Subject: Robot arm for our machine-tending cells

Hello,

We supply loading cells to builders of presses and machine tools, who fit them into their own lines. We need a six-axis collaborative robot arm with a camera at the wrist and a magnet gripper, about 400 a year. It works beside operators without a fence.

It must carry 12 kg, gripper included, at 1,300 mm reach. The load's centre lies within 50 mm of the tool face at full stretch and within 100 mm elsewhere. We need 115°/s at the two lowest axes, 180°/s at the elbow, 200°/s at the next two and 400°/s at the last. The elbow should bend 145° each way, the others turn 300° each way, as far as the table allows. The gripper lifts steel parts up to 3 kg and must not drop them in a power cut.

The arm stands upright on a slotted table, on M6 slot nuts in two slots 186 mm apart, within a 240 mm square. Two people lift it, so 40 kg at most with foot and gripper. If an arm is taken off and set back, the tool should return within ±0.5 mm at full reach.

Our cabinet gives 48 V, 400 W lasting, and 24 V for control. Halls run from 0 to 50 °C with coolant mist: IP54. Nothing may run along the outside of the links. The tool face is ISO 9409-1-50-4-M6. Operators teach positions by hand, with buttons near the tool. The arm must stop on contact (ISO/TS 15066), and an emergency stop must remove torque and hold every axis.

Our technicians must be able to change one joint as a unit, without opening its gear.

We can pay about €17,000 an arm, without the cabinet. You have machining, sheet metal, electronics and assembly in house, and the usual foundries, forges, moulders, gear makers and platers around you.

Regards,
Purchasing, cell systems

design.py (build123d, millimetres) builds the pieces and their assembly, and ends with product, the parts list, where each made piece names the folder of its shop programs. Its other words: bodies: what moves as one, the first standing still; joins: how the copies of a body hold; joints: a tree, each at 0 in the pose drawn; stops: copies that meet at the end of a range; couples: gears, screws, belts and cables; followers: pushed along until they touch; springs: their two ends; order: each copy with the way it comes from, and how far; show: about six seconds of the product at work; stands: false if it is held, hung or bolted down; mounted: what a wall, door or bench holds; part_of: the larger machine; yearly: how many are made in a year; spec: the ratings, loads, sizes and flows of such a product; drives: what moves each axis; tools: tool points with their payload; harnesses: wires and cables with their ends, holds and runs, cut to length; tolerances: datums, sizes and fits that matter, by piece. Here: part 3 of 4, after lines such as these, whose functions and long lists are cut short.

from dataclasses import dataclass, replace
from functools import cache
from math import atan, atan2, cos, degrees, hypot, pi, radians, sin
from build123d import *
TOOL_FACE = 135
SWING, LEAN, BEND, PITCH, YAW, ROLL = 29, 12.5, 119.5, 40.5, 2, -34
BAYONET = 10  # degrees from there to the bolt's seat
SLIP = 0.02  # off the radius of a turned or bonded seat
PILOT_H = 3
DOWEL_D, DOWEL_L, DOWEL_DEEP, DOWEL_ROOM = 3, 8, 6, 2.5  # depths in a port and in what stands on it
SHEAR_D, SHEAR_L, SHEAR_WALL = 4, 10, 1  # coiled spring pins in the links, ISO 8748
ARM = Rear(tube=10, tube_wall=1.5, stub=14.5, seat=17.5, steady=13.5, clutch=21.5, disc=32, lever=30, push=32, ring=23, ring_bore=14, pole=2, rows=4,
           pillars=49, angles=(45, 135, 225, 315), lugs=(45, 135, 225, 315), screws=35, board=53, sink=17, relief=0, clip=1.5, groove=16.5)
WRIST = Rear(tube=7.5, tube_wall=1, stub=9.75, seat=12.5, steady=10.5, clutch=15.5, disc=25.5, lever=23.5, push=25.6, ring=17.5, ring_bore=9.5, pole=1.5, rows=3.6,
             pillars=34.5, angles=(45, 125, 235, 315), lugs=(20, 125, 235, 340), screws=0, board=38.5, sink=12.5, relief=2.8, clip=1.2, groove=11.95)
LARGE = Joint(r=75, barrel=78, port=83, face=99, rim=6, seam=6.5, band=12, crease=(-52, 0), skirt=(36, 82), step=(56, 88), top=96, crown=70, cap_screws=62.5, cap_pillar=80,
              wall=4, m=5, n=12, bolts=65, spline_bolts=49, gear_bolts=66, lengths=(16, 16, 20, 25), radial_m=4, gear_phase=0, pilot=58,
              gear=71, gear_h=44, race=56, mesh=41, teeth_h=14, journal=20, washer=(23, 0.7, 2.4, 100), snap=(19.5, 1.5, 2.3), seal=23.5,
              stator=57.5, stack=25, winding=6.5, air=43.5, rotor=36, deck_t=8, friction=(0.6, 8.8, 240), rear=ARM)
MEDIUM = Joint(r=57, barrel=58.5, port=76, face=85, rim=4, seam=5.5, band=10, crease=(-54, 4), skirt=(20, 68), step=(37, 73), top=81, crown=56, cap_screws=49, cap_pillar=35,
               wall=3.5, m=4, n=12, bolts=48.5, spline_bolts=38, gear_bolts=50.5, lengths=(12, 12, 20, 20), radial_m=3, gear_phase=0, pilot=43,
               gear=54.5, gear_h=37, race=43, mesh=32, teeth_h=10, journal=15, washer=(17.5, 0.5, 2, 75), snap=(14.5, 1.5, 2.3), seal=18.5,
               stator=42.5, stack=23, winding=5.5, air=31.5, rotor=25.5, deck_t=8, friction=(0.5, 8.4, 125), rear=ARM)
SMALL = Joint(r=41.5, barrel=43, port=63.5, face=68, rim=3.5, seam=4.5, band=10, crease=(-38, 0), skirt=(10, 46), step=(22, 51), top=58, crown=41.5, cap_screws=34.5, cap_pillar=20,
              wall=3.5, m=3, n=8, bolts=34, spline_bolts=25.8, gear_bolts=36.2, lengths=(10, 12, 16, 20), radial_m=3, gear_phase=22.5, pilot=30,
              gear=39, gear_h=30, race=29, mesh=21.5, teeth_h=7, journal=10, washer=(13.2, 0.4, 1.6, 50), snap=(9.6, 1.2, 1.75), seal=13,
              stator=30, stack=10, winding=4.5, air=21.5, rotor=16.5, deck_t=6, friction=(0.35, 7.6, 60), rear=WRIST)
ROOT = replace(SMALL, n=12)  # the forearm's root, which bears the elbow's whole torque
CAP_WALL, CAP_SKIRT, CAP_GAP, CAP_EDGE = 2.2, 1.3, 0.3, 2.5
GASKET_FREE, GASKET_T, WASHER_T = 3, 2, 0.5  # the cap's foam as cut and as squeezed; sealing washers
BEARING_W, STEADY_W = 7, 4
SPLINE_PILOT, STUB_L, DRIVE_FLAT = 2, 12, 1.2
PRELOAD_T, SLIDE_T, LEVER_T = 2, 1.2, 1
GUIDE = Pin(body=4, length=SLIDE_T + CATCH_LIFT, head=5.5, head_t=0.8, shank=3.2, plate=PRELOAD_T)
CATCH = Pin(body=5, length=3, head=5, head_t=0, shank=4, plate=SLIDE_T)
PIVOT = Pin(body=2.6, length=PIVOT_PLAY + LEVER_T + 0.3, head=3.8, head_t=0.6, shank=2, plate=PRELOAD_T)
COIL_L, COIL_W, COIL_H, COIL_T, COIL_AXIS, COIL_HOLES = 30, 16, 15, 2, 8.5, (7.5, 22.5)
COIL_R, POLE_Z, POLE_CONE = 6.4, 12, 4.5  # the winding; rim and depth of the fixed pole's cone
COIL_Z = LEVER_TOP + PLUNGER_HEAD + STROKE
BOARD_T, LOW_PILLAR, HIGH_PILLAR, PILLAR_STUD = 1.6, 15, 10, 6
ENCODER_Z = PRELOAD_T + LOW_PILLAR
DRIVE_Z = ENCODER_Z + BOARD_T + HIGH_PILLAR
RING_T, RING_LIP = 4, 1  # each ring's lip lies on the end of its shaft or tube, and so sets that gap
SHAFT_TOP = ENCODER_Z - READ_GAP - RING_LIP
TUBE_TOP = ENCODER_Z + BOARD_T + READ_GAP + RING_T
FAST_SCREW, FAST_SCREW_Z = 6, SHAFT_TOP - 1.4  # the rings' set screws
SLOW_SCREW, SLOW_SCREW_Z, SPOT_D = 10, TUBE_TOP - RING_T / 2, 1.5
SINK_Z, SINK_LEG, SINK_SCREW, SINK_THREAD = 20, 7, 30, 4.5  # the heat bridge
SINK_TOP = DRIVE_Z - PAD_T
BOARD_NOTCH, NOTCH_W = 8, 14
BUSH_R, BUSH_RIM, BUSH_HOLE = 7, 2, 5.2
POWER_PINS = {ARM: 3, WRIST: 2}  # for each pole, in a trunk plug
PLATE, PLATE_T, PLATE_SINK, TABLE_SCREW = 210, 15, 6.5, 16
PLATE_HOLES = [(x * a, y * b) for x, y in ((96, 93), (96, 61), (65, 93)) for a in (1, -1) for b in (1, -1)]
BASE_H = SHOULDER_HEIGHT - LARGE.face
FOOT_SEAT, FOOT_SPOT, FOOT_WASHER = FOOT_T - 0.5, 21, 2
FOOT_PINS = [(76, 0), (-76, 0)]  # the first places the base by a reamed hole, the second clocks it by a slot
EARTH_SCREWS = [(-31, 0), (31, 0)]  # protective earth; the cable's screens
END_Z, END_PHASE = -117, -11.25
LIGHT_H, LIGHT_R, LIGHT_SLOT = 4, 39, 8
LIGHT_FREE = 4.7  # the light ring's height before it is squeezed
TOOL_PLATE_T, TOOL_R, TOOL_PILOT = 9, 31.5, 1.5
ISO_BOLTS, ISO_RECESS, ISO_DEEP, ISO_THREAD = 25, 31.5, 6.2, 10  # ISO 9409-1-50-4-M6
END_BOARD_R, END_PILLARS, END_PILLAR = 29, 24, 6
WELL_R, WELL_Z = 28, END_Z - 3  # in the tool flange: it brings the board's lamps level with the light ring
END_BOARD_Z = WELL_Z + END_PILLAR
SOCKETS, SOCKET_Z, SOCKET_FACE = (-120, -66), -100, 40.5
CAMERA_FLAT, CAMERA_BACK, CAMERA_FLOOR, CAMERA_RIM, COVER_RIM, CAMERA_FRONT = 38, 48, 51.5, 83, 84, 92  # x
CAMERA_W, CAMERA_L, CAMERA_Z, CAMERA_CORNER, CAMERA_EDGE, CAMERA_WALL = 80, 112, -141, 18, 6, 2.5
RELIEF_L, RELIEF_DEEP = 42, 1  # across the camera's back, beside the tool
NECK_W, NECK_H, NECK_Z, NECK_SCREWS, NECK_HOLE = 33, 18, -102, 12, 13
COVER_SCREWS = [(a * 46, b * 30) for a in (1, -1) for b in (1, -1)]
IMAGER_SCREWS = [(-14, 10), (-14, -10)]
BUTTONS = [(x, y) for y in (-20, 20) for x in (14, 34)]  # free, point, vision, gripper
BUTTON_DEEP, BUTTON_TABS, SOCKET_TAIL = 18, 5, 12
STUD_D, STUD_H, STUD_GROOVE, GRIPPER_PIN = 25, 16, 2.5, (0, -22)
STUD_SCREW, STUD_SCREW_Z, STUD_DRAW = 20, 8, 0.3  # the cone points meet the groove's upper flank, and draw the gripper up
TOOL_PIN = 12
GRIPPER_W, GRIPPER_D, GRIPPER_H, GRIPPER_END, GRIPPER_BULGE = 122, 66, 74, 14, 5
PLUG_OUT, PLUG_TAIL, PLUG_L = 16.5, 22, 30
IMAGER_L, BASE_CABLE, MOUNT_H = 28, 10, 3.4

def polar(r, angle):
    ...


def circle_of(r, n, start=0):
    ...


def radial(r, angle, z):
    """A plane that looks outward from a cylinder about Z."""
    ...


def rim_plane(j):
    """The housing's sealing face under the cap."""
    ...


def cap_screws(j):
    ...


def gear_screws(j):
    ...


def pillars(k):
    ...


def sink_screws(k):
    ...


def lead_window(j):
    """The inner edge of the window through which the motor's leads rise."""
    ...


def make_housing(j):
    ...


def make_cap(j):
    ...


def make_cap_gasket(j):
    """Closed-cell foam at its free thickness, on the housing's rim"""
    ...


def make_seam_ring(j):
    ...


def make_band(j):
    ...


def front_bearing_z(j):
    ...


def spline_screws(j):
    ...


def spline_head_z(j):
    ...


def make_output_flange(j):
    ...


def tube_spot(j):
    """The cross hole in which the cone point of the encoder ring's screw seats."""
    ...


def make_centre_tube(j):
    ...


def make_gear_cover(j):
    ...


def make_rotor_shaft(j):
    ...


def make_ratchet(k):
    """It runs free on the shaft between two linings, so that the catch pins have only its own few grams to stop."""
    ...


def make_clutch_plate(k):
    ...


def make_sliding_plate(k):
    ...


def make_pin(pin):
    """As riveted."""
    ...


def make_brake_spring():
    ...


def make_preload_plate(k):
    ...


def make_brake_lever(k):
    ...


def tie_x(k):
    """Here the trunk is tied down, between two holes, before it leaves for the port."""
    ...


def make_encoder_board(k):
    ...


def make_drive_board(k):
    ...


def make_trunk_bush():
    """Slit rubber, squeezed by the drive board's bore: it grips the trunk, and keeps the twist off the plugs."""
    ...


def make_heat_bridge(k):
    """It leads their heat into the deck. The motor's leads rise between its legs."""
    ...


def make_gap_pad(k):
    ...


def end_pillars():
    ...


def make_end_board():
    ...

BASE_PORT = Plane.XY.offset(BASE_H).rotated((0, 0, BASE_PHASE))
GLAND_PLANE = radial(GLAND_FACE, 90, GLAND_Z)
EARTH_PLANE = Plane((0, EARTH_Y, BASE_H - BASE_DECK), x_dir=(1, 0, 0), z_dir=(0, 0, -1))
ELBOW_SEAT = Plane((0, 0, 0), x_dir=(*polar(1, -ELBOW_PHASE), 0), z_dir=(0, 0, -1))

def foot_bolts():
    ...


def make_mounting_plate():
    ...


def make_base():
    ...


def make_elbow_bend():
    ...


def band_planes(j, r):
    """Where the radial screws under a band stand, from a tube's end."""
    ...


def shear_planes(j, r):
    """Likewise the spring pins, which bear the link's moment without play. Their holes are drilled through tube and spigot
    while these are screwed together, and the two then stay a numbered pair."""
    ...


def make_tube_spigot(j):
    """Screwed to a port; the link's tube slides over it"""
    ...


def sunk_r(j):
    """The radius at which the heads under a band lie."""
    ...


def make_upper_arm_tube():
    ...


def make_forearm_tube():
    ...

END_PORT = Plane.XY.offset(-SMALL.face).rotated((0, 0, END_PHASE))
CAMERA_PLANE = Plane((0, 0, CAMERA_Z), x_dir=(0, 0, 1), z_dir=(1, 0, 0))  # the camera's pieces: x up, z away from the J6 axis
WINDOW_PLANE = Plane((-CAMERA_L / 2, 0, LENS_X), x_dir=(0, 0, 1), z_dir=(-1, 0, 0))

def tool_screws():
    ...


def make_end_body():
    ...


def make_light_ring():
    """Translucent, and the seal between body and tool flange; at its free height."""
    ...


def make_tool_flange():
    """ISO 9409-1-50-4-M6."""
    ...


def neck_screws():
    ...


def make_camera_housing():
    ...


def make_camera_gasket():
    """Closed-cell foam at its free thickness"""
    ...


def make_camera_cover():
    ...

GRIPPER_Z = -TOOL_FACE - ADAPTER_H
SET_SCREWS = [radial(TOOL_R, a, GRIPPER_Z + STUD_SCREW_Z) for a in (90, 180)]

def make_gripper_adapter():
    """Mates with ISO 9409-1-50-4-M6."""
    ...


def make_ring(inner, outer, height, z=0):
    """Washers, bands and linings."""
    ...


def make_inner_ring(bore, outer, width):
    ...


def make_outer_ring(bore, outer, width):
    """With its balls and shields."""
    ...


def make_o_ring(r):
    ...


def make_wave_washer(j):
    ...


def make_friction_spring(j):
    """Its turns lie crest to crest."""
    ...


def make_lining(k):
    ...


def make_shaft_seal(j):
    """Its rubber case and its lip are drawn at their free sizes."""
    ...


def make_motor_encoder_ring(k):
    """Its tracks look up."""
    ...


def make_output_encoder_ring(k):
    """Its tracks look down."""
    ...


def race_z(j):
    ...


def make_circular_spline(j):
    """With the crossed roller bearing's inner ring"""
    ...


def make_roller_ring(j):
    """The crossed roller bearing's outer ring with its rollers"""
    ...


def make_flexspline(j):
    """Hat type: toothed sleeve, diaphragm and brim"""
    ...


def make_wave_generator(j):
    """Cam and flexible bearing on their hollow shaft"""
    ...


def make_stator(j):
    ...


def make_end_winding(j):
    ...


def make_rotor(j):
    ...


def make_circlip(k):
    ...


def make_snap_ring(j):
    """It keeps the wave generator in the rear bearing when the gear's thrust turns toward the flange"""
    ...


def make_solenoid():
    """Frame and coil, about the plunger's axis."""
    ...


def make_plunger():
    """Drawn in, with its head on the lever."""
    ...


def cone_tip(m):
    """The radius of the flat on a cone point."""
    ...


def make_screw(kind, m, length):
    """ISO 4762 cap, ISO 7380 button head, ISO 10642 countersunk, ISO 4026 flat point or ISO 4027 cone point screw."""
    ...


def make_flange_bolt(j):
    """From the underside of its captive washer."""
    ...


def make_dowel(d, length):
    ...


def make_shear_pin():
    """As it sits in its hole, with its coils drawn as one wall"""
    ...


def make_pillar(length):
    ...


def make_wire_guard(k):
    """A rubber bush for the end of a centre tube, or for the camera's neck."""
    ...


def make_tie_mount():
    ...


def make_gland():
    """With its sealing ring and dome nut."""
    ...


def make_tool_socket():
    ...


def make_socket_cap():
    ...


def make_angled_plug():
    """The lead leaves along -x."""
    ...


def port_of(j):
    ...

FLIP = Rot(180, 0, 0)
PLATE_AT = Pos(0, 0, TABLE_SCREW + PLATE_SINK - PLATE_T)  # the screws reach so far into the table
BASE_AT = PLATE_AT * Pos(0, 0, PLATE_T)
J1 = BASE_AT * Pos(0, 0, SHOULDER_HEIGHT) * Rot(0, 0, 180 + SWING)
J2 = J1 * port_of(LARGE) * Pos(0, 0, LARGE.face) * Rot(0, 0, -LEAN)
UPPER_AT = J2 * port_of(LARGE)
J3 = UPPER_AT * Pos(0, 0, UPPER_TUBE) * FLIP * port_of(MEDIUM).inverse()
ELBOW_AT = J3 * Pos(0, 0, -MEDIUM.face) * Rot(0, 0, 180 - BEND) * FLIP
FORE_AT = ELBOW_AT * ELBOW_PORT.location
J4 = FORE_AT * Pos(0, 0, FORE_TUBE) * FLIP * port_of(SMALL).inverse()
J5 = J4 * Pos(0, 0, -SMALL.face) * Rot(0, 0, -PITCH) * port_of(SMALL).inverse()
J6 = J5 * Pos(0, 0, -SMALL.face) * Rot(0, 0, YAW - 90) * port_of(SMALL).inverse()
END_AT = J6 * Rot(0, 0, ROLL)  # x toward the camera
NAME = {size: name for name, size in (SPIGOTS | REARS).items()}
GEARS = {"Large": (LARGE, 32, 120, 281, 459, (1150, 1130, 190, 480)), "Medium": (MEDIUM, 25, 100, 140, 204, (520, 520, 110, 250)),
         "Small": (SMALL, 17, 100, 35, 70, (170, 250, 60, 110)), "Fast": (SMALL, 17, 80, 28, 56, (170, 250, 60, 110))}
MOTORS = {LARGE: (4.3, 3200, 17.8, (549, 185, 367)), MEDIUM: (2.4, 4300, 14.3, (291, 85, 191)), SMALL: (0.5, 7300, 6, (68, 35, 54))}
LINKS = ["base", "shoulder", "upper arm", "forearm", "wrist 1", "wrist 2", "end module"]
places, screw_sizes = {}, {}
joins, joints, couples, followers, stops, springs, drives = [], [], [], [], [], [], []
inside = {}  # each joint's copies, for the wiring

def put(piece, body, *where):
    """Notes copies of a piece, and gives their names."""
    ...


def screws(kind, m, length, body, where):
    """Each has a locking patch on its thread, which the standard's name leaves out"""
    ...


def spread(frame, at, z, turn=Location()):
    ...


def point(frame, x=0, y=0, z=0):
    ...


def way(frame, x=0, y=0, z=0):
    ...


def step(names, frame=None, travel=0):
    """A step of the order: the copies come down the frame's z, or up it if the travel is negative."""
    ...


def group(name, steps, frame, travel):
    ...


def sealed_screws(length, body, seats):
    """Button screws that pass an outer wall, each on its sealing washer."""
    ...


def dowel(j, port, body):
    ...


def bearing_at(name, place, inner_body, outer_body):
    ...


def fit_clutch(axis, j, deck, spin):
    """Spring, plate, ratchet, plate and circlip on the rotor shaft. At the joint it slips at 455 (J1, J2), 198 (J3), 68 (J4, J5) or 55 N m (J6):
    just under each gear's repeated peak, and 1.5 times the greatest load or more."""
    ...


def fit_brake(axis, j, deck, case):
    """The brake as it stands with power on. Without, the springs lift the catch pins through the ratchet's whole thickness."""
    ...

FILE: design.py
def fit_joint(number, gear, at, port, limit, speed, tie=None):
    """A joint is built as a module, and bolted to its neighbour's port from outside. Gives the steps, and those that close it."""
    j, _, ratio, rated, peak, _ = GEARS[gear]
    k, size, rear, axis, spin = j.rear, NAME[j], NAME[j.rear], f"J{number}", f"J{number} rotor"
    parent, child = LINKS[number - 1], LINKS[number]
    case, driven = (child, parent) if number < 3 else (parent, child)  # J1 and J2 turn about their own outputs
    out, deck, far = port * Pos(0, 0, j.face), at * Pos(0, 0, j.deck_z), j.face + j.top

    flange = put(f"{size} output flange", driven, out)
    bolts = put(f"{size} flange bolt", driven, *spread(out, circle_of(j.bolts, j.n), j.land_z))
    tube = put(f"{size} centre tube", driven, at)
    washer = put(f"{size} wave washer", driven, out * Pos(0, 0, front_bearing_z(j) - j.washer[2]))
    front = bearing_at(f"{size} bearing", at * Pos(0, 0, front_bearing_z(j)), spin, driven)
    back = bearing_at(f"{size} bearing", at * Pos(0, 0, j.snap_z - BEARING_W), spin, case)
    snap = put(f"{size} snap ring", spin, at * Pos(0, 0, j.snap_z))
    steady = bearing_at(f"{rear} tube bearing", deck * Pos(0, 0, SHAFT_TOP - STEADY_W), driven, spin)
    o_rings = put(f"{size} flange O-ring", driven, out * Pos(0, 0, j.flange_z + 0.4)) + put(f"{size} cover O-ring", case, at * Pos(0, 0, j.gear_z - 0.4))
    generator, hat = put(f"{gear} wave generator", spin, at), put(f"{gear} flexspline", case, at)
    gear_set = put(f"{gear} circular spline", driven, out) + put(f"{gear} roller ring", case, at) + hat + generator
    guards = put(f"{rear} wire guard", driven, out * Pos(0, 0, -j.face - PILOT_H) * FLIP, out * Pos(0, 0, j.deck_z + TUBE_TOP + RING_LIP))
    mounts = put("Tie mount", driven, tie) if tie else []
    seam = put(f"{size} seam ring", driven, out)
    cover = put(f"{size} gear cover", case, at)
    seal = put(f"{size} shaft seal", case, at * Pos(0, 0, j.gear_z))
    shaft, rotor = put(f"{size} rotor shaft", spin, at), put(f"{size} rotor", spin, at)
    housing = put(f"{size} housing", case, at)
    stator = put(f"{size} stator", case, at) + put(f"{size} end winding", case, at * Pos(0, 0, j.stack_z + j.stack), at * Pos(0, 0, j.stack_z) * FLIP)
    brake, solenoid = fit_brake(axis, j, deck, case)
    fast_ring, slow_ring = put(f"{rear} motor encoder ring", spin, deck), put(f"{rear} output encoder ring", driven, deck)
    fast_screw = deck * radial(k.seat - DRIVE_FLAT + FAST_SCREW, 0, FAST_SCREW_Z).location
    slow_screw = at * tube_spot(j).offset(SLOW_SCREW + cone_tip(2) - SPOT_D / 2).location
    sink, pad = put(f"{rear} heat bridge", case, deck), put(f"{rear} gap pad", case, deck * Pos(0, 0, SINK_TOP))
    encoder = put(f"{rear} encoder board", case, deck * Pos(0, 0, ENCODER_Z))
    drive = put(f"{rear} drive board", case, deck * Pos(0, 0, DRIVE_Z))
    bush = put("Trunk bush", case, deck * Pos(0, 0, DRIVE_Z + BOARD_T + BUSH_RIM) * Rot(0, 180, 0))
    posts = put(f"Pillar {j.cap_pillar}", case, *spread(at, cap_screws(j), j.cap_z - j.cap_pillar))

    # glue: retaining compound in a slip fit. The rear bearing alone locates the rotor: the front bearing's outer ring slides on its wave washer,
    # and the centre tube slides in its bearing's inner ring as it warms.
    joins.extend([[*tube, *flange, "glue"], [*rotor, *shaft, "glue"], [stator[0], *housing, "glue"], [*pad, *sink, "glue"],
                  [*shaft, *generator, "press"], [front[0], *generator, "press"], [back[0], *generator, "press"], [back[1], *cover, "glue"],
                  [*seal, *cover, "press"], [steady[1], *shaft, "glue"], [*bush, *drive, "press"],
                  *([guard, *tube, "press"] for guard in guards), *([mount, *flange, "glue"] for mount in mounts),
                  [*seam, *flange, "press"]])  # the seam ring is stretched on, and grips by its tension
    hinge = {"type": "hinge", "at": point(at, z=race_z(j)), "axis": way(at, z=1)}
    joints.extend([{"name": axis, "on": parent, "moves": child, "range": list(limit), **hinge}, {"name": spin, "on": case, "moves": spin, **hinge}])
    couples.append({"follows": spin, "drive": axis, "ratio": (ratio + 1) * (1 if case == parent else -1), "between": generator + (gear_set[:1] if case == parent else hat), "unit": True})
    drives.append({"joint": axis, "by": [stator[0], *rotor], "rated": rated, "peak": peak, "speed": speed, "brake": True})
    inside[number] = {"size": j, "deck": deck, "winding": stator[1], "solenoid": solenoid, "encoder": encoder[0], "drive": drive[0], "posts": posts,
                      "bush": bush[0], "case": case}

    # Rear bearing and rotor shaft are pressed on while the wave generator's bare front end stands on an anvil; the front bearing, by its inner ring,
    # while the shaft's end does. The flange follows, so that no press force passes a ball.
    steps = [
        step(gear_set), *(step(names, at, far) for names in (back, snap, o_rings[1:], cover, seal, shaft, rotor)), step(front, at, -30),
        *group(f"{axis} output", [step(flange), *(step(names, at, far) for names in (tube, washer, o_rings[:1]))], at, -far),
        step(screws("ISO4762", j.m, j.lengths[1], driven, spread(out, spline_screws(j), spline_head_z(j), FLIP)), at, -30), step(guards[:1] + mounts, at, -15),
        *group(f"{axis} housing", [step(housing), step(stator, at, -120)], at, far),
        step(screws("ISO4762", j.m, j.lengths[2], case, spread(at, gear_screws(j), j.head_z)), at, far),
        *brake, *fit_clutch(axis, j, deck, spin),
        *(step(names, at, 100) for names in (put(f"Pillar {LOW_PILLAR}", case, *spread(deck, pillars(k), PRELOAD_T)), steady, fast_ring)),
        step(screws("ISO4026", 2, FAST_SCREW, spin, [fast_screw]), fast_screw, 15), step(encoder, at, 100), step(slow_ring, at, 100),
        step(screws("ISO4027", 2, SLOW_SCREW, driven, [slow_screw]), slow_screw, 15),
        *(step(names, at, 100) for names in (sink, screws("ISO7380", 3, SINK_SCREW, case, spread(deck, sink_screws(k), SINK_SCREW - SINK_THREAD)), pad)),
        *(step(names, at, 100) for names in (put(f"Pillar {HIGH_PILLAR}", case, *spread(deck, pillars(k), ENCODER_Z + BOARD_T)), guards[1:], drive))]
    if j.own_pillars:
        steps.append(step(screws("ISO4762", 3, 6, case, spread(deck, pillars(k), DRIVE_Z + BOARD_T)), at, 80))
    closing = [step(bush, at, 40), step(put(f"{size} cap gasket", case, at * rim_plane(j).location), at, 80), step(put(f"{size} cap", case, at), at, 80),
               *sealed_screws(8, case, spread(at, cap_screws(j), j.cap_z + CAP_WALL))]
    # The bolts are started in the port. The flange's keyholes pass over their heads, and the whole module is turned until the dowel stops it.
    # A torque wrench with a thin open jaw then reaches every bolt through the seam, with the brake on; the seam ring closes the gap.
    # The flange lies on a film of sealant, which is no piece
    module, seating = group(f"{axis} module", [*steps, step(posts, at, 100)], at, 30)
    seating["turn"] = {"at": point(at), "axis": way(at, z=1), "angle": BAYONET}
    return [dowel(j, port, driven), step(bolts, at, 20), module, seating, {"put": seam, "in_place": "opened"}], closing


def fit_spigot(j, port, body):
    return [dowel(j, port, body), step(put(f"{NAME[j]} tube spigot", body, port), port, 20),
            step(screws("ISO4762", j.m, j.lengths[3], body, spread(port, circle_of(j.bolts, j.n), j.spigot_h)), port, 30)]


def fix_tube(j, port, body):
    """The radial screws at a tube's end, the spring pins between them, and the band that is stretched over both."""
    heads = [port * plane.location for plane in band_planes(j, sunk_r(j))]
    seats = [port * plane.location for plane in shear_planes(j, sunk_r(j) - SHEAR_L)]
    names = screws("ISO10642", j.radial_m, j.radial_l, body, heads)
    pins = put("Shear pin 4", body, *seats)
    joins.extend([pin, f"{NAME[j]} tube spigot-1", "press"] for pin in pins)
    band = put(f"{NAME[SMALL if j is ROOT else j]} band", body, port * Pos(0, 0, j.rim))  # opened: rubber rings are stretched, not cut
    return [*(step([name], place, 15) for name, place in zip(names + pins, heads + seats)), {"put": band, "in_place": "opened"}]


END = LINKS[-1]
CAMERA_AT = END_AT * CAMERA_PLANE.location
SOCKETS_AT = [END_AT * radial(SOCKET_FACE, a, SOCKET_Z).location for a in SOCKETS]
PLUG_AT = SOCKETS_AT[0] * Rot(0, 0, 10)
GRIPPER_AT = END_AT * Pos(0, 0, GRIPPER_Z)
GRIPPER_SOCKET_AT = GRIPPER_AT * Pos(GRIPPER_D / 2 + 8, GRIPPER_W / 2 - GRIPPER_END + 5, -34) * Rot(-90, 0, 0)
ELBOW_TIE, END_TIE = ELBOW_AT * Pos(0, 24, PILOT_H), END_AT * Pos(0, 15, -SMALL.face - PILOT_H) * Rot(0, 180, 0)
GLAND_AT, EARTHS_AT = BASE_AT * GLAND_PLANE.location, spread(BASE_AT * EARTH_PLANE.location, EARTH_SCREWS, 0)

# The ranges are those of the joints themselves; the controller keeps the links off each other, the plate and the table
j1, cap1 = fit_joint(1, "Large", J1, BASE_AT * BASE_PORT.location, (-360 - SWING, 360 - SWING), 130)
j2, cap2 = fit_joint(2, "Large", J2, J1 * port_of(LARGE), (LEAN - 360, LEAN + 360), 130)
j3, cap3 = fit_joint(3, "Medium", J3, ELBOW_AT * ELBOW_SEAT.location, (BEND - 166, BEND + 166), 210, ELBOW_TIE)
j4, cap4 = fit_joint(4, "Small", J4, J5 * port_of(SMALL), (PITCH - 360, PITCH + 360), 225)
j5, cap5 = fit_joint(5, "Small", J5, J6 * port_of(SMALL), (-360 - YAW, 360 - YAW), 225)
j6, cap6 = fit_joint(6, "Fast", J6, END_AT * END_PORT.location, (-360 - ROLL, 360 - ROLL), 450, END_TIE)

plate = put("Mounting plate", "base", PLATE_AT)
table_screws = put("Table screw", "base", *spread(PLATE_AT, [at for at in PLATE_HOLES if abs(at[1]) > 90], PLATE_T - PLATE_SINK))
earth_screws = screws("ISO4762", 4, 6, "base", [at * Pos(0, 0, 0.8) for at in EARTHS_AT])
upper_tube, fore_tube = put("Upper arm tube", "upper arm", UPPER_AT), put("Forearm tube", "forearm", FORE_AT)
window = put("Window", END, CAMERA_AT * WINDOW_PLANE.location)
camera = put("Camera housing", END, CAMERA_AT)
buttons = put("Button", END, *spread(CAMERA_AT, BUTTONS, CAMERA_FRONT))
sockets = put("Tool socket", END, SOCKETS_AT[0]) + put("Analogue socket", END, SOCKETS_AT[1])
neck_guard = put("Wrist wire guard", END, CAMERA_AT * Pos(NECK_Z - CAMERA_Z, 0, CAMERA_FLOOR))
set_screws = [END_AT * plane.offset(STUD_D / 2 - SLIP - STUD_GROOVE + STUD_DRAW + cone_tip(6) + STUD_SCREW - TOOL_R).location for plane in SET_SCREWS]
joins.extend([[*window, *camera, "glue"], [*neck_guard, *camera, "press"]])

# The base's sole, the tubes' ends, the camera's neck and the tool flange's face are set on flange sealant, which is no piece
order = [
    step(plate), step(table_screws, BASE_AT, 30),
    step(put("Base pin", "base", *spread(BASE_AT, FOOT_PINS, -8)), BASE_AT, 20),
    *group("foot", [step(put("Base", "base", BASE_AT)), step(put("Gland", "base", GLAND_AT), GLAND_AT, 20),
                    step(earth_screws, EARTHS_AT[0], 70)], BASE_AT, 20),
    step(put("Base washer", "base", *spread(BASE_AT, foot_bolts(), FOOT_SEAT)), BASE_AT, 70),
    step(screws("ISO4762", 10, 30, "base", spread(BASE_AT, foot_bolts(), FOOT_SEAT + FOOT_WASHER)), BASE_AT, 70),
    *j1, *j2, *fit_spigot(LARGE, UPPER_AT, "upper arm"),
    step(upper_tube, UPPER_AT, 40), *fix_tube(LARGE, UPPER_AT, "upper arm"),
    *group("elbow", [step(put("Elbow bend", "forearm", ELBOW_AT)), *j3, *fit_spigot(MEDIUM, J3 * port_of(MEDIUM), "upper arm"),
                     *fit_spigot(ROOT, FORE_AT, "forearm")], UPPER_AT, 40),
    *fix_tube(MEDIUM, J3 * port_of(MEDIUM), "upper arm"),
    step(fore_tube, FORE_AT, 40), *fix_tube(ROOT, FORE_AT, "forearm"),
    *group("wrist", [step(put("End body", END, END_AT)), *(step([name], at, 20) for name, at in zip(sockets, SOCKETS_AT)),
                     *j6, *j5, *j4, *fit_spigot(SMALL, J4 * port_of(SMALL), "forearm")], FORE_AT, 40),
    *fix_tube(SMALL, J4 * port_of(SMALL), "forearm"),
    *group("camera", [step(camera), step(window, CAMERA_AT * WINDOW_PLANE.location, 10), step(put("Imager", END, CAMERA_AT), CAMERA_AT, 50),
                      step(neck_guard, CAMERA_AT, 50), *sealed_screws(8, END, spread(CAMERA_AT, IMAGER_SCREWS, CAMERA_BACK + RELIEF_DEEP, FLIP))], CAMERA_AT, 30),
    step(screws("ISO4762", 4, 20, END, spread(CAMERA_AT, neck_screws(), CAMERA_FLOOR)), CAMERA_AT, 60),
    step(put("Camera gasket", END, CAMERA_AT * Pos(0, 0, CAMERA_RIM)), CAMERA_AT, 20),
    *group("camera lid", [step(put("Camera cover", END, CAMERA_AT)), step(buttons, CAMERA_AT, 20),
                          step(put("Button nut", END, *spread(CAMERA_AT, BUTTONS, CAMERA_FRONT - CAP_WALL)), CAMERA_AT, -20)], CAMERA_AT, 30),
    *sealed_screws(14, END, spread(CAMERA_AT, COVER_SCREWS, CAMERA_FRONT)),
    step(put("Light ring", END, END_AT * Pos(0, 0, END_Z + (LIGHT_H - LIGHT_FREE) / 2)), END_AT, -100),
    *group("tool end", [step(put("Tool flange", END, END_AT)),
                        step(put(f"Pillar {END_PILLAR}", END, *spread(END_AT, end_pillars(), WELL_Z)), END_AT, 20),
                        step(put("End board", END, END_AT * Pos(0, 0, END_BOARD_Z)), END_AT, 20),
                        step(screws("ISO4762", 3, 5, END, spread(END_AT, end_pillars(), END_BOARD_Z + BOARD_T)), END_AT, 20)], END_AT, -100),
    step(screws("ISO4762", 4, 12, END, spread(END_AT, tool_screws(), END_Z - TOOL_PLATE_T / 2, FLIP)), END_AT, -30),
    *cap1, *cap2, *cap3, *cap4, *cap5, *cap6,
    step(put("Tool pin", END, END_AT * Pos(ISO_BOLTS, 0, ISO_DEEP - TOOL_PIN - TOOL_FACE)), END_AT, -20),
    step(put("Gripper adapter", END, END_AT), END_AT, -80),
    step(screws("ISO4762", 6, 16, END, spread(END_AT, circle_of(ISO_BOLTS, 4, 45), -TOOL_FACE - 8, FLIP)), END_AT, -30),
    *group("gripper", [step(put("Gripper body", END, GRIPPER_AT) + put("Gripper end", END, GRIPPER_AT, GRIPPER_AT * Rot(0, 0, 180))
                            + put("Gripper head", END, GRIPPER_AT) + put("Gripper socket", END, GRIPPER_SOCKET_AT)),
                       step(put("Tool pin", END, GRIPPER_AT * Pos(*GRIPPER_PIN, -ISO_DEEP)), END_AT, 20)], END_AT, -80),
    *(step([name], at, 25) for name, at in zip(screws("ISO4027", 6, STUD_SCREW, END, set_screws), set_screws)),
    step(put("Socket cap", END, SOCKETS_AT[1]), SOCKETS_AT[1], 10),
    step(put("Angled plug", END, PLUG_AT) + put("Angled plug screw", END, PLUG_AT), PLUG_AT, 15),
    step(put("Straight plug", END, GRIPPER_SOCKET_AT) + put("Straight plug screw", END, GRIPPER_SOCKET_AT), GRIPPER_SOCKET_AT, 15),
]

# ---------------------------------------------------------------- sockets of the boards
PHASES = ["U", "V", "W"]
BRAKE_NETS = ["COIL", "BRAKE"]
THERMISTOR_NETS = ["WINDING_HEAT", "GND"]
ENCODER_NETS = ["+5V", "GND", "SCK", "MOSI", "MISO", "MOTOR_CS", "OUTPUT_CS", "CELL"]
END_NETS = ["+24V", "GND"]
LINES = ["TX_N", "TX_P", "RX_N", "RX_P"]  # of an Ethernet link
CAMERA_LINES = [f"CAMERA_{line}" for line in LINES]
CAMERA_NETS = [*CAMERA_LINES[::-1], "SCREEN", "CAMERA_24V", "GND"]
BUTTON_NETS = [net for k in range(len(BUTTONS)) for net in (f"BUTTON{k}", "GND")]
TOOL_NETS = [["TOOL_24V", "DI0", "DI1", "DI2", "DO0", "DO1", "DO2", "GND"], ["TOOL_24V", "DI3", "DO3", "AI", "GND"]]


def power_nets(k):
    """Pin by pin."""
    return ["+48V"] * POWER_PINS[k] + ["+24V"] + ["GND"] * POWER_PINS[k] + ["RUN"]


def data_nets(side):
    """Pin by pin: EtherCAT, the two screens, the camera's link. An IN socket is the mirror of an OUT socket."""
    nets = [f"{side}_{line}" for line in LINES] + ["SCREEN"] * 2 + CAMERA_LINES
    return nets[::-1] if side == "IN" else nets


def power_socket(k, way_out):
    return (k.tube + 5 if way_out == "PORT" else -1), k.tube + 8


def data_socket(k, side):
    return (k.tube + 6) * (1 if side == "IN" else -1), -2


def brake_socket(k):
    return -k.push - 4, -14


def encoder_socket(k):
    return 2, k.board - 13


def thermistor_socket(k):
    return 1 - k.sink, BOARD_NOTCH - 0.5 - k.board


# Rails:  +48V feeds only the bridges: 8.3 A lasting and 20 A for seconds, behind a 10 A slow fuse in the control box, which also holds the braking shunt.
#         Each pole has three AWG20 to the elbow (16 A) and two beyond (10.7 A), and each bridge has a fuse of its own.
#         +24V (3 A fuse) feeds logic, encoders, camera and tool, and stays on in a stop. On the end board the camera has a 0.5 A fuse,
#         and the two tool sockets share an electronic breaker that opens at 1.5 A.
#         RUN is 24 V behind the stop relay and a 2 A fuse. It alone feeds the brake coils and the gate drivers, and no motor can feed it back.
# Stop:   the button has the drives slow down, bring a ratchet's tooth close to its pin and let the pins rise; within 0.5 s the relay opens RUN and +48V.
#         Brakes and torque then drop, whatever controllers and switches do.
# Motors: a three-phase bridge on the joint's drive board, by the motor's leads (J5); the winding's thermistor (J8).
# Brakes: a switch there pulses RUN onto the solenoid's leads (J6), one joint after the other: 24 V (1 A) for 0.1 s to pull in,
#         then a mean of 4.8 V, under 1 W, to hold. A switch that sticks blows the coil's fuse.
# Encoders: two readers and a turn counter, which a cell keeps awake, on each encoder board (J7).
# Trunk:  from board to board, loose wires for the rails (J1, J2) and two screened twisted pairs each for EtherCAT and the camera's Ethernet
#         (in at J3, out at J4). The screens are earthed in the base, and through a pillar of each board.
# End board: trunk (J1, J6), camera (J2), four buttons (J3), tool sockets (J4, J5); the gripper hangs on the first of these.
COLOURS = ["white", "brown", "green", "yellow", "grey", "pink", "blue", "red"]
LINE_COLOURS = ["orange", "yellow", "blue", "white"]
ACROSS = {"AWG20": 1.35, "AWG22": 1.15}  # PTFE wires
PAIR_D = 1.5  # a twisted pair of AWG30 in its served screen and FEP jacket
LOGIC_AMPS, RUN_AMPS = 2.4, 1.3  # on +24V; on RUN
LEAD_LENGTHS = {ARM: (95, 68), WRIST: (75, 60)}  # motor, thermistor
# Free lengths from a trunk's plugs to its hold on the drive board: power; data out, data in, to where their screens end.
TAILS = {(ARM, "TUBE"): (46, 28, 28), (ARM, "PORT"): (52, 22, 30), (WRIST, "TUBE"): (42, 25, 25), (WRIST, "PORT"): (42, 22, 22)}
# The service coil behind a joint's flange: radius, depth of its first and last turn, turns, and the free length from hold to hold.
COILS = {1: (36, 22, 36, 1.25, 520), 2: (34, 14, 8, 1.25, 500), 3: (30, 30, 12, 0.75, 335), 4: (24, 21, 11, 1.5, 420), 5: (24, 21, 11, 1.5, 420), 6: (25, 20, 12, 1.5, 420)}
harnesses = []


def harness(name, after, ends, runs, wires=(), **more):
    harnesses.append({"name": name, "after": after, "ends": ends, "runs": runs, "wires": list(wires), **more})


def socket(board, ref, **more):
    return {"board": board, "ref": ref, **more}


def leads(copy, frame, at, out, row, by="lead", **more):
    return {"on": copy, "by": by, "at": point(frame, *at), "out": way(frame, *out), "row": way(frame, *row), **more}


def straight_through(nets, size, amps, colours=COLOURS, **heavier):
    return [[net, f"a.{pin}", f"b.{pin}", f"{size} {colour}", heavier.get(net, amps)] for pin, (net, colour) in enumerate(zip(nets, colours), 1)]


def wire_joint(number):
    """The leads of motor, thermistor, brake and encoder board."""
    parts = inside[number]
    j, deck, drive, last = parts["size"], parts["deck"], parts["drive"], parts["posts"][0]
    k, top, heavy = j.rear, DRIVE_Z + BOARD_T, j.rear is ARM
    y, z, rising, notch = -lead_window(j) - 2 - heavy, -j.deck_t - 1, (0, -0.3 if heavy else -0.8, 1), 3.5 - k.board
    harness(f"J{number} motor", last, {"a": leads(parts["winding"], deck, (1.2, y, z), rising, (1, 0, 0)), "b": socket(drive, "J5", fitted_in_place=True)},
            [["a", LEAD_LENGTHS[k][0], point(deck, 1.2, notch, ENCODER_Z - 3), point(deck, 0, notch, top + 17 + 7 * heavy), point(deck, 0, notch + 5, top + 21 + 11 * heavy), "b"]],
            straight_through(PHASES, "AWG14 PTFE" if heavy else "AWG22 PTFE", MOTORS[j][2], ["red", "white", "black"]))
    harness(f"J{number} thermistor", last, {"a": leads(parts["winding"], deck, (-4, y, z), rising, (1, 0, 0)), "b": socket(drive, "J8")},
            [["a", LEAD_LENGTHS[k][1], point(deck, -4, notch, ENCODER_Z - 3), point(deck, -5, notch, top + 7), "b"]], straight_through(THERMISTOR_NETS, "AWG30 PTFE", 0.01))
    x, y = brake_socket(k)
    harness(f"J{number} brake", last, {"a": leads(parts["solenoid"], deck, (-k.push, -COIL_R, COIL_Z + COIL_L - 6), (0, -1, 1), (1, 0, 0)), "b": socket(drive, "J6")},
            [["a", 26, point(deck, x + 2, y + 4, top + 16), point(deck, x, y, top + 15), "b"]], straight_through(BRAKE_NETS, "AWG28 PTFE", 0.2, ["red", "black"]))
    harness(f"J{number} encoders", last, {"a": socket(parts["encoder"], "J1", after=parts["encoder"]), "b": socket(drive, "J7")},
            [["a", 21, point(deck, 2, k.board - 2, (ENCODER_Z + top) / 2 + 2), "b"]], straight_through(ENCODER_NETS, "AWG30 PTFE", 0.1))


def bundle(wires):
    """A trunk's diameter: these wires and the four pairs."""
    return round(1.2 * hypot(*[PAIR_D] * 4, *(ACROSS[wire[3].split()[0]] for wire in wires)), 1)


def power_wires(first, second, amps):
    """first, second: the nets of the two plugs. Each pin of the second gets a wire; amps: on +48V."""
    poles, wires = second.count("GND"), []
    kinds = {"+48V": (20, "red", amps / poles), "GND": (20, "black", (amps + LOGIC_AMPS) / poles), "+24V": (22, "yellow", LOGIC_AMPS), "RUN": (22, "violet", RUN_AMPS)}
    for pin, net in enumerate(second):
        gauge, colour, load = kinds[net]
        wires.append([net, f"a.{first.index(net) + second[:pin].count(net) + 1}", f"b.{pin + 1}", f"AWG{gauge} flex PTFE {colour}", round(load, 1)])
    return wires


def screened_pairs(first, last, lines, drain):
    """The two cables of a link, whose screens are twisted into one drain. lines, drain: net, pin, pin."""
    cores = [[net, str(a), str(b), colour, 0.02] for (net, a, b), colour in zip([*lines, drain], [*LINE_COLOURS, "black"])]
    return [{"kind": "2x0.05 screened robot cable", "d": PAIR_D, "from": first, "to": last, "cores": [*cores[n:n + 2], cores[-1]]} for n in (0, 2)]


def data_cables(last="in strip"):
    """From an OUT socket to the next IN socket. EtherCAT's sender meets the next receiver."""
    out, into = data_nets("OUT"), data_nets("IN")
    links = [zip(out[:4], [f"IN_{line}" for line in LINES[2:] + LINES[:2]]), zip(CAMERA_LINES, CAMERA_LINES)]
    cables = []
    for drain, link in enumerate(links, out.index("SCREEN") + 1):
        lines = [(a if a == b else f"{a}>{b}", out.index(a) + 1, into.index(b) + 1) for a, b in link]
        cables += screened_pairs("out strip", last, lines, ("SCREEN", drain, len(into) + 1 - drain))
    return cables


def service_coil(number, port, end):
    """The free length, and the points from the mouth of a joint's centre tube to the angle at which the trunk leaves: loose turns about the axis,
    which wind up and unwind like a clock's spring. Nothing binds wires and pairs together here, so each twists by itself."""
    r, first, last, turns, length = COILS[number]
    n = round(6 * turns)
    return [length, point(port, z=-PILOT_H), *(point(port, *polar(r, end - 360 * turns * (1 - i / n)), -first - (last - first) * i / n) for i in range(n + 1))]


def trunk_end(number, way_out, side, rails):
    """A trunk in one joint: its plugs, its hold on the drive board, and the runs between them. The screens end behind that hold;
    twisted pairs and drain wires go on to the data plug."""
    parts = inside[number]
    k, top = parts["size"].rear, parts["deck"] * Pos(0, 0, DRIVE_Z + BOARD_T)
    name, power, data, onward = ("first", "a", "out", 1) if side == "OUT" else ("last", "b", "in", -1)
    (u, v), (x, y), tie, height, tails = power_socket(k, way_out), data_socket(k, side), tie_x(k), bundle(rails) / 2 + 0.2, TAILS[k, way_out]
    if way_out == "TUBE":
        hold = {"by": parts["bush"], "at": point(top), "along": way(top, z=-onward), "after": parts["bush"]}
        over, strip, along, screened = u / 2, (x / 10, -1, 8), (x / 60, 0, 1), 8.2
    else:
        hold = {"tie": parts["drive"], "at": point(top, tie, 0, height), "along": way(top, onward)}
        over = (u + tie - 6) / 2
        strip, along, screened = ((tie - 5, 0, height), (-1, 0, 0), 5) if side == "IN" else ((x + 14, y, 18), (-1, 0, 0), 47)
    ends = {power: socket(parts["drive"], "J1" if way_out == "PORT" else "J2", keyed="not needed: both sockets carry the same rails"),
            data: socket(parts["drive"], "J3" if side == "IN" else "J4", keyed="by colour: white in, black out", fitted_in_place=way_out == "TUBE"),
            f"{data} strip": {"by": "strip", "at": point(top, *strip), "along": way(top, *along), "body": parts["case"]}}
    runs = [[power, tails[0], point(top, over, v / 2, 21.5), name], [name, screened, f"{data} strip"],
            {"via": [f"{data} strip", tails[onward], point(top, (x + strip[0]) / 2, y, 16), data], "cover": "twisted"}]
    colours = [*LINE_COLOURS, "black", "black", *LINE_COLOURS][::onward]
    wires = [[net, f"{data} strip.{pin}", f"{data}.{pin}", f"AWG30 flex PTFE {colour}", 0.02] for pin, (net, colour) in enumerate(zip(data_nets(side), colours), 1)]
    return ends, {name: hold}, runs, wires


def tie_on(mount, frame, d):
    return {"tie": mount, "at": point(frame, z=MOUNT_H + d / 2 + 0.2), "along": way(frame, 1)}


def tape_in(spigot, j, port, d, onward=1):
    return {"by": "tape", "on": spigot, "at": point(port, j.throat - 0.2 - d / 2, 0, 5), "along": way(port, z=onward), "after": spigot}


def wire_trunk(number, ways, amps, after, between):
    """From this joint's board to the next one's. In the long links it has slack enough to draw the link off its spigot."""
    rails = power_wires(*(power_nets(inside[n]["size"].rear) for n in (number, number + 1)), amps)
    a, a_hold, a_runs, a_wires = trunk_end(number, ways[0], "OUT", rails)
    b, b_hold, b_runs, b_wires = trunk_end(number + 1, ways[1], "IN", rails)
    runs, holds = between(bundle(rails))
    harness(f"Trunk J{number} to J{number + 1}", after, a | b, a_runs + runs + b_runs, rails + a_wires + b_wires, holds=a_hold | holds | b_hold, cables=data_cables())


def in_shoulder(d):
    return [["last", *service_coil(2, J1 * port_of(LARGE), -60), "first"]], {}


def in_upper_arm(d):
    return ([["first", 55, "root"], {"via": ["root", 535, "far"], "cover": "ties"}, ["far", 43, "last"]],
            {"root": tape_in("Large tube spigot-1", LARGE, UPPER_AT, d), "far": tape_in("Medium tube spigot-1", MEDIUM, J3 * port_of(MEDIUM), d, -1)})


def in_forearm(d):
    return ([["first", *service_coil(3, ELBOW_AT * FLIP, -140), "elbow"], ["elbow", 80, "root"], {"via": ["root", 460, "far"], "cover": "ties"}, ["far", 46, "last"]],
            {"elbow": tie_on("Tie mount-1", ELBOW_TIE, d) | {"after": "Tie mount-1"}, "root": tape_in("Root tube spigot-1", ROOT, FORE_AT * Rot(0, 0, 225), d),
             "far": tape_in("Small tube spigot-1", SMALL, J4 * port_of(SMALL), d, -1)})


def in_wrist(number, next_joint):
    return lambda d: ([["first", *service_coil(number, next_joint * port_of(SMALL), -70), "last"]], {})


for number in inside:
    wire_joint(number)

wire_trunk(1, ("PORT", "TUBE"), 6.6, "@J2 module", in_shoulder)
wire_trunk(2, ("PORT", "PORT"), 4.6, "@elbow", in_upper_arm)
wire_trunk(3, ("TUBE", "PORT"), 3, "@wrist", in_forearm)
wire_trunk(4, ("TUBE", "PORT"), 2, "@J4 module", in_wrist(4, J5))
wire_trunk(5, ("TUBE", "PORT"), 1, "@J5 module", in_wrist(5, J6))

rails = power_wires(power_nets(ARM), power_nets(ARM), 8.3)
ends, holds, runs, pairs = trunk_end(1, "TUBE", "IN", rails)
ends["b"]["fitted_in_place"] = True  # once the cable is through its gland
ends |= {"box": {"by": "open", "at": point(GLAND_AT, z=60), "out": way(GLAND_AT, z=-1)}, "a": {"by": "strip", "at": point(GLAND_AT, z=-14), "along": way(GLAND_AT, z=-1)}}
holds["gland"] = {"by": "Gland-1", "at": point(GLAND_AT, z=8), "along": way(GLAND_AT, z=-1)}
runs += [["box", 52, "gland", 22, "a"], ["last", *service_coil(1, BASE_AT * Pos(0, 0, BASE_H), 45), "a"]]

for name, screw, at, side in zip(("earth", "screen"), earth_screws, EARTHS_AT, (-1, 1)):
    ends[name] = {"on": screw, "by": "ring M4", "at": point(at), "out": way(BASE_AT, -side, -0.6), "after": screw}
    runs.append(["a", 36, name])
cores = [["PE", "a.1", "earth.1", "AWG16 silicone green-yellow", 0], ["SCREEN", "a.2", "screen.1", "AWG16 silicone black", 0]]
cores += [[net, f"a.{n}", *rest] for n, (net, _, *rest) in enumerate(rails, 3)]
lines = [(net, len(cores) + pin, pin) for pin, net in enumerate(data_nets("IN"), 1)]
hybrid = [[net, pin[2:], pin[2:], f"{wire.split()[-1]} {wire.split()[0]}", amps] for net, pin, _, wire, amps in cores]
hybrid += [[net, str(pin), str(pin), f"{wire[3].split()[-1]} AWG30", wire[4]] for (net, pin, _), wire in zip(lines, pairs)]
harness("Base cable", "@J1 module", ends, runs, cores + pairs, holds=holds,
        cables=[{"kind": "screened hybrid robot cable", "d": BASE_CABLE, "from": "box", "to": "a", "cores": hybrid},
                *screened_pairs("a", "in strip", lines[3::-1], lines[4]), *screened_pairs("a", "in strip", lines[:5:-1], lines[5])])

END_BOARD, LID = "End board-1", "Light ring-1"
rails = power_wires(power_nets(WRIST), END_NETS, 0)
ends, holds, runs, pairs = trunk_end(6, "TUBE", "OUT", rails)
CUFF = 6  # a sleeve, which makes this thinner trunk fill the bush
holds["cuff"] = {"at": point(inside[6]["deck"], z=DRIVE_Z + BOARD_T - CUFF), "along": way(J6, z=-1)}
LOOP = [point(END_AT, -21, y, -SMALL.face - 12) for y in (6, -10)]  # it lets the end board be plugged before it goes in
harness("Trunk J6 to end board", "@J6 module", ends | {"b": socket(END_BOARD, "J1"), "in": socket(END_BOARD, "J6")},
        [*runs, {"via": ["first", CUFF, "cuff"], "cover": "sleeve"}, ["cuff", *service_coil(6, END_AT * Pos(0, 0, -SMALL.face), 20), "tie"],
         ["tie", 76, "b"], ["tie", 95, *LOOP, "in"]], rails + pairs,
        holds=holds | {"tie": tie_on("Tie mount-2", END_TIE, bundle(rails))}, cables=data_cables("in"))
NECK = NECK_Z - CAMERA_Z
harness("Camera", LID, {"a": leads("Imager-1", CAMERA_AT, (0, 0, CAMERA_FLOOR + 8), (1, 0, 0), (0, 1, 0)), "b": socket(END_BOARD, "J2")},
        [["a", 86, point(CAMERA_AT, NECK - 6, -3, CAMERA_FLOOR + 7), *(point(END_AT, x, 2.5, NECK_Z - 0.5) for x in (CAMERA_FLOOR, SMALL.pilot)), "b"]],
        straight_through(CAMERA_NETS, "AWG28 PTFE", 0.2)[5:],
        cables=screened_pairs("a", "b", [(net, pin, pin) for pin, net in enumerate(CAMERA_NETS[:4], 1)][::-1], ("SCREEN", 5, 5)))
harness("Buttons", LID, {"b": socket(END_BOARD, "J3"), **{f"key{n}": leads(button, CAMERA_AT, (*at, CAMERA_FRONT - BUTTON_DEEP - BUTTON_TABS), (0, 0, -1), (1, 0, 0), "solder", pitch=5, after="Button nut-1")
                                                         for n, (button, at) in enumerate(zip(buttons, BUTTONS))}},
        [["b", 44, *(point(END_AT, x, -2.5, NECK_Z) for x in (SMALL.pilot, CAMERA_FLOOR)), "fork"],
         *(["fork", length, point(CAMERA_AT, NECK - 4, 0.3 * BUTTONS[n][1], CAMERA_FLOOR + 11), f"key{n}"] for n, length in enumerate((44, 33, 41, 28)))],
        [[net, f"b.{n + 1}", f"key{n // 2}.{n % 2 + 1}", f"AWG30 PTFE {COLOURS[n]}", 0.01] for n, net in enumerate(BUTTON_NETS)],
        holds={"fork": {"at": point(END_AT, CAMERA_FLOOR + 5, -2.5, NECK_Z), "along": way(END_AT, 1)}})
for n, (copy, at, nets) in enumerate(zip(sockets, SOCKETS_AT, TOOL_NETS)):
    harness(f"Tool socket {n + 1}", LID, {"a": leads(copy, at, (0, 0, -SOCKET_TAIL), (0, 0, -1), (0, 1, 0), pitch=0.8), "b": socket(END_BOARD, f"J{n + 4}", fitted_in_place=True)},
            [["a", 54, point(at, 10, 0, -18), point(at, 21, 0, -21), "b"]], straight_through(nets, "AWG26 PTFE", 0.1, TOOL_24V=1.5, GND=1.5))
LEAD_LOOP = [(42, 50, 0), (43, 80, 0), (42, 98, -17)]  # the spare length
harness("Gripper lead", "Straight plug-1",
        {"a": {"on": sockets[0], "drawn": "Angled plug-1", "by": "M8 8", "at": point(PLUG_AT, -PLUG_TAIL, 0, PLUG_OUT), "out": way(PLUG_AT, z=1), "exit": way(PLUG_AT, -1)},
         "b": {"on": "Gripper socket-1", "drawn": "Straight plug-1", "by": "M8 8", "at": point(GRIPPER_SOCKET_AT, z=PLUG_L), "out": way(GRIPPER_SOCKET_AT, z=1)}},
        [["a", 108, point(GRIPPER_AT, -8, -48, 9), point(GRIPPER_AT, 30, -32, 4), "clip"],
         {"via": ["clip", 140, *(point(GRIPPER_AT, *at) for at in LEAD_LOOP), "b"], "cover": "white ties"}],
        holds={"clip": {"by": "tape", "on": "Gripper body-1", "at": point(GRIPPER_AT, GRIPPER_D / 2 + GRIPPER_BULGE + 2.2, 0, -5), "along": way(GRIPPER_AT, y=1)}},
        cables=[{"kind": "8x0.08 white sensor cable", "d": 4.1, "from": "a", "to": "b",
                 "cores": [[net, str(pin), str(pin), colour, 0.15] for pin, (net, colour) in enumerate(zip(TOOL_NETS[0], COLOURS), 1)]}])


def copies(name, piece):
    return [place * piece for place in places[name]]


if __name__ == "__main__":
    assembly = Compound(children=[
        *copies("Mounting plate", make_mounting_plate()),  # Mounting plate
        *copies("Large circular spline", make_circular_spline(LARGE)),  # Large circular spline
        *copies("Large roller ring", make_roller_ring(LARGE)),  # Large roller ring
        *copies("Large flexspline", make_flexspline(LARGE)),  # Large flexspline
        *copies("Large wave generator", make_wave_generator(LARGE)),  # Large wave generator
        *copies("Medium circular spline", make_circular_spline(MEDIUM)),  # Medium circular spline
        *copies("Medium roller ring", make_roller_ring(MEDIUM)),  # Medium roller ring
        *copies("Medium flexspline", make_flexspline(MEDIUM)),  # Medium flexspline
        *copies("Medium wave generator", make_wave_generator(MEDIUM)),  # Medium wave generator
        *copies("Small circular spline", make_circular_spline(SMALL)),  # Small circular spline
        *copies("Small roller ring", make_roller_ring(SMALL)),  # Small roller ring
        *copies("Small flexspline", make_flexspline(SMALL)),  # Small flexspline
        *copies("Small wave generator", make_wave_generator(SMALL)),  # Small wave generator
        *copies("Fast circular spline", make_circular_spline(SMALL)),  # Fast circular spline
        *copies("Fast roller ring", make_roller_ring(SMALL)),  # Fast roller ring
        *copies("Fast flexspline", make_flexspline(SMALL)),  # Fast flexspline
        *copies("Fast wave generator", make_wave_generator(SMALL)),  # Fast wave generator
        *copies("Large housing", make_housing(LARGE)),  # Large housing
        *copies("Large cap", make_cap(LARGE)),  # Large cap
        *copies("Large cap gasket", make_cap_gasket(LARGE)),  # Large cap gasket
        *copies("Large seam ring", make_seam_ring(LARGE)),  # Large seam ring
        *copies("Large band", make_band(LARGE)),  # Large band
        *copies("Large output flange", make_output_flange(LARGE)),  # Large output flange
        *copies("Large flange bolt", make_flange_bolt(LARGE)),  # Large flange bolt
        *copies("Large centre tube", make_centre_tube(LARGE)),  # Large centre tube
        *copies("Large gear cover", make_gear_cover(LARGE)),  # Large gear cover
        *copies("Large rotor shaft", make_rotor_shaft(LARGE)),  # Large rotor shaft
        *copies("Large stator", make_stator(LARGE)),  # Large stator
        *copies("Large end winding", make_end_winding(LARGE)),  # Large end winding
        *copies("Large rotor", make_rotor(LARGE)),  # Large rotor
        *copies("Large bearing inner ring", make_inner_ring(LARGE.journal, LARGE.bearing, BEARING_W)),  # Large bearing inner ring
        *copies("Large bearing outer ring", make_outer_ring(LARGE.journal, LARGE.bearing, BEARING_W)),  # Large bearing outer ring
        *copies("Large wave washer", make_wave_washer(LARGE)),  # Large wave washer
        *copies("Large friction spring", make_friction_spring(LARGE)),  # Large friction spring
        *copies("Large snap ring", make_snap_ring(LARGE)),  # Large snap ring
        *copies("Large shaft seal", make_shaft_seal(LARGE)),  # Large shaft seal
        *copies("Large flange O-ring", make_o_ring(LARGE.mesh + 1.5)),  # Large flange O-ring
        *copies("Large cover O-ring", make_o_ring(LARGE.race - 1)),  # Large cover O-ring
        *copies("Medium housing", make_housing(MEDIUM)),  # Medium housing
        *copies("Medium cap", make_cap(MEDIUM)),  # Medium cap
        *copies("Medium cap gasket", make_cap_gasket(MEDIUM)),  # Medium cap gasket
        *copies("Medium seam ring", make_seam_ring(MEDIUM)),  # Medium seam ring
        *copies("Medium band", make_band(MEDIUM)),  # Medium band
        *copies("Medium output flange", make_output_flange(MEDIUM)),  # Medium output flange
        *copies("Medium flange bolt", make_flange_bolt(MEDIUM)),  # Medium flange bolt
        *copies("Medium centre tube", make_centre_tube(MEDIUM)),  # Medium centre tube
        *copies("Medium gear cover", make_gear_cover(MEDIUM)),  # Medium gear cover
        *copies("Medium rotor shaft", make_rotor_shaft(MEDIUM)),  # Medium rotor shaft
        *copies("Medium stator", make_stator(MEDIUM)),  # Medium stator
        *copies("Medium end winding", make_end_winding(MEDIUM)),  # Medium end winding
        *copies("Medium rotor", make_rotor(MEDIUM)),  # Medium rotor
        *copies("Medium bearing inner ring", make_inner_ring(MEDIUM.journal, MEDIUM.bearing, BEARING_W)),  # Medium bearing inner ring
        *copies("Medium bearing outer ring", make_outer_ring(MEDIUM.journal, MEDIUM.bearing, BEARING_W)),  # Medium bearing outer ring
        *copies("Medium wave washer", make_wave_washer(MEDIUM)),  # Medium wave washer
        *copies("Medium friction spring", make_friction_spring(MEDIUM)),  # Medium friction spring
        *copies("Medium snap ring", make_snap_ring(MEDIUM)),  # Medium snap ring
        *copies("Medium shaft seal", make_shaft_seal(MEDIUM)),  # Medium shaft seal
        *copies("Medium flange O-ring", make_o_ring(MEDIUM.mesh + 1.5)),  # Medium flange O-ring
        *copies("Medium cover O-ring", make_o_ring(MEDIUM.race - 1)),  # Medium cover O-ring
        *copies("Small housing", make_housing(SMALL)),  # Small housing
        *copies("Small cap", make_cap(SMALL)),  # Small cap
        *copies("Small cap gasket", make_cap_gasket(SMALL)),  # Small cap gasket
        *copies("Small seam ring", make_seam_ring(SMALL)),  # Small seam ring
        *copies("Small band", make_band(SMALL)),  # Small band
        *copies("Small output flange", make_output_flange(SMALL)),  # Small output flange
        *copies("Small flange bolt", make_flange_bolt(SMALL)),  # Small flange bolt
        *copies("Small centre tube", make_centre_tube(SMALL)),  # Small centre tube
        *copies("Small gear cover", make_gear_cover(SMALL)),  # Small gear cover
        *copies("Small rotor shaft", make_rotor_shaft(SMALL)),  # Small rotor shaft
        *copies("Small stator", make_stator(SMALL)),  # Small stator
        *copies("Small end winding", make_end_winding(SMALL)),  # Small end winding
        *copies("Small rotor", make_rotor(SMALL)),  # Small rotor
        *copies("Small bearing inner ring", make_inner_ring(SMALL.journal, SMALL.bearing, BEARING_W)),  # Small bearing inner ring
        *copies("Small bearing outer ring", make_outer_ring(SMALL.journal, SMALL.bearing, BEARING_W)),  # Small bearing outer ring
        *copies("Small wave washer", make_wave_washer(SMALL)),  # Small wave washer
        *copies("Small friction spring", make_friction_spring(SMALL)),  # Small friction spring
        *copies("Small snap ring", make_snap_ring(SMALL)),  # Small snap ring
        *copies("Small shaft seal", make_shaft_seal(SMALL)),  # Small shaft seal
        *copies("Small flange O-ring", make_o_ring(SMALL.mesh + 1.5)),  # Small flange O-ring
        *copies("Small cover O-ring", make_o_ring(SMALL.race - 1)),  # Small cover O-ring
        *copies("Arm ratchet", make_ratchet(ARM)),  # Arm ratchet
        *copies("Arm clutch plate", make_clutch_plate(ARM)),  # Arm clutch plate
        *copies("Arm lining", make_lining(ARM)),  # Arm lining
        *copies("Arm heat bridge", make_heat_bridge(ARM)),  # Arm heat bridge
        *copies("Arm gap pad", make_gap_pad(ARM)),  # Arm gap pad
        *copies("Arm preload plate", make_preload_plate(ARM)),  # Arm preload plate
        *copies("Arm sliding plate", make_sliding_plate(ARM)),  # Arm sliding plate
        *copies("Arm brake lever", make_brake_lever(ARM)),  # Arm brake lever
        *copies("Arm encoder board", make_encoder_board(ARM)),  # Arm encoder board
        *copies("Arm drive board", make_drive_board(ARM)),  # Arm drive board
        *copies("Arm tube bearing inner ring", make_inner_ring(ARM.tube, ARM.steady, STEADY_W)),  # Arm tube bearing inner ring
        *copies("Arm tube bearing outer ring", make_outer_ring(ARM.tube, ARM.steady, STEADY_W)),  # Arm tube bearing outer ring
        *copies("Arm circlip", make_circlip(ARM)),  # Arm circlip
        *copies("Arm motor encoder ring", make_motor_encoder_ring(ARM)),  # Arm motor encoder ring
        *copies("Arm output encoder ring", make_output_encoder_ring(ARM)),  # Arm output encoder ring
        *copies("Wrist ratchet", make_ratchet(WRIST)),  # Wrist ratchet
        *copies("Wrist clutch plate", make_clutch_plate(WRIST)),  # Wrist clutch plate
        *copies("Wrist lining", make_lining(WRIST)),  # Wrist lining
        *copies("Wrist heat bridge", make_heat_bridge(WRIST)),  # Wrist heat bridge
        *copies("Wrist gap pad", make_gap_pad(WRIST)),  # Wrist gap pad
        *copies("Wrist preload plate", make_preload_plate(WRIST)),  # Wrist preload plate
        *copies("Wrist sliding plate", make_sliding_plate(WRIST)),  # Wrist sliding plate
        *copies("Wrist brake lever", make_brake_lever(WRIST)),  # Wrist brake lever
        *copies("Wrist encoder board", make_encoder_board(WRIST)),  # Wrist encoder board
        *copies("Wrist drive board", make_drive_board(WRIST)),  # Wrist drive board
        *copies("Wrist tube bearing inner ring", make_inner_ring(WRIST.tube, WRIST.steady, STEADY_W)),  # Wrist tube bearing inner ring
        *copies("Wrist tube bearing outer ring", make_outer_ring(WRIST.tube, WRIST.steady, STEADY_W)),  # Wrist tube bearing outer ring
        *copies("Wrist circlip", make_circlip(WRIST)),  # Wrist circlip
        *copies("Wrist motor encoder ring", make_motor_encoder_ring(WRIST)),  # Wrist motor encoder ring
        *copies("Wrist output encoder ring", make_output_encoder_ring(WRIST)),  # Wrist output encoder ring
        *copies("Large tube spigot", make_tube_spigot(LARGE)),  # Large tube spigot
        *copies("Medium tube spigot", make_tube_spigot(MEDIUM)),  # Medium tube spigot
        *copies("Small tube spigot", make_tube_spigot(SMALL)),  # Small tube spigot
        *copies("Root tube spigot", make_tube_spigot(ROOT)),  # Root tube spigot
        *copies("Guide pin", make_pin(GUIDE)),  # Guide pin
        *copies("Catch pin", make_pin(CATCH)),  # Catch pin
        *copies("Pivot pin", make_pin(PIVOT)),  # Pivot pin
        *copies("Base", make_base()),  # Base
        *copies("Upper arm tube", make_upper_arm_tube()),  # Upper arm tube
        *copies("Elbow bend", make_elbow_bend()),  # Elbow bend
        *copies("Forearm tube", make_forearm_tube()),  # Forearm tube
        *copies("Brake spring", make_brake_spring()),  # Brake spring
        *copies("End body", make_end_body()),  # End body
        *copies("Light ring", make_light_ring()),  # Light ring
        *copies("Tool flange", make_tool_flange()),  # Tool flange
        *copies("End board", make_end_board()),  # End board
        *copies("Camera housing", make_camera_housing()),  # Camera housing
        *copies("Camera gasket", make_camera_gasket()),  # Camera gasket
        *copies("Camera cover", make_camera_cover()),  # Camera cover
        *copies("Gripper adapter", make_gripper_adapter()),  # Gripper adapter
        *copies("Pillar 6", make_pillar(6)),  # Pillar 6
        *copies("Pillar 10", make_pillar(10)),  # Pillar 10
        *copies("Pillar 15", make_pillar(15)),  # Pillar 15
        *copies("Pillar 80", make_pillar(80)),  # Pillar 80
        *copies("Pillar 35", make_pillar(35)),  # Pillar 35
        *copies("Pillar 20", make_pillar(20)),  # Pillar 20
        *copies("Solenoid", make_solenoid()),  # Solenoid
        *copies("Plunger", make_plunger()),  # Plunger
        *copies("Sealing washer", make_ring(1.6, 3.5, WASHER_T)),  # Sealing washer
        *copies("Dowel", make_dowel(DOWEL_D, DOWEL_L)),  # Dowel
        *copies("Table screw", make_screw("ISO4762", 6, TABLE_SCREW)),  # Table screw
        *copies("Base pin", make_dowel(6, 16)),  # Base pin
        *copies("Tool pin", make_dowel(6, TOOL_PIN)),  # Tool pin
        *copies("Base washer", make_ring(5.25, 10, FOOT_WASHER)),  # Base washer
        *copies("Shear pin 4", make_shear_pin()),  # Shear pin 4
        *copies("Trunk bush", make_trunk_bush()),  # Trunk bush
        *copies("Arm wire guard", make_wire_guard(ARM)),  # Arm wire guard
        *copies("Wrist wire guard", make_wire_guard(WRIST)),  # Wrist wire guard
        *copies("Tie mount", make_tie_mount()),  # Tie mount
        *copies("Gland", make_gland()),  # Gland
        *copies("Tool socket", make_tool_socket()),  # Tool socket
        *copies("Analogue socket", make_tool_socket()),  # Analogue socket
        *copies("Socket cap", make_socket_cap()),  # Socket cap
        *copies("Angled plug", make_angled_plug()),  # Angled plug
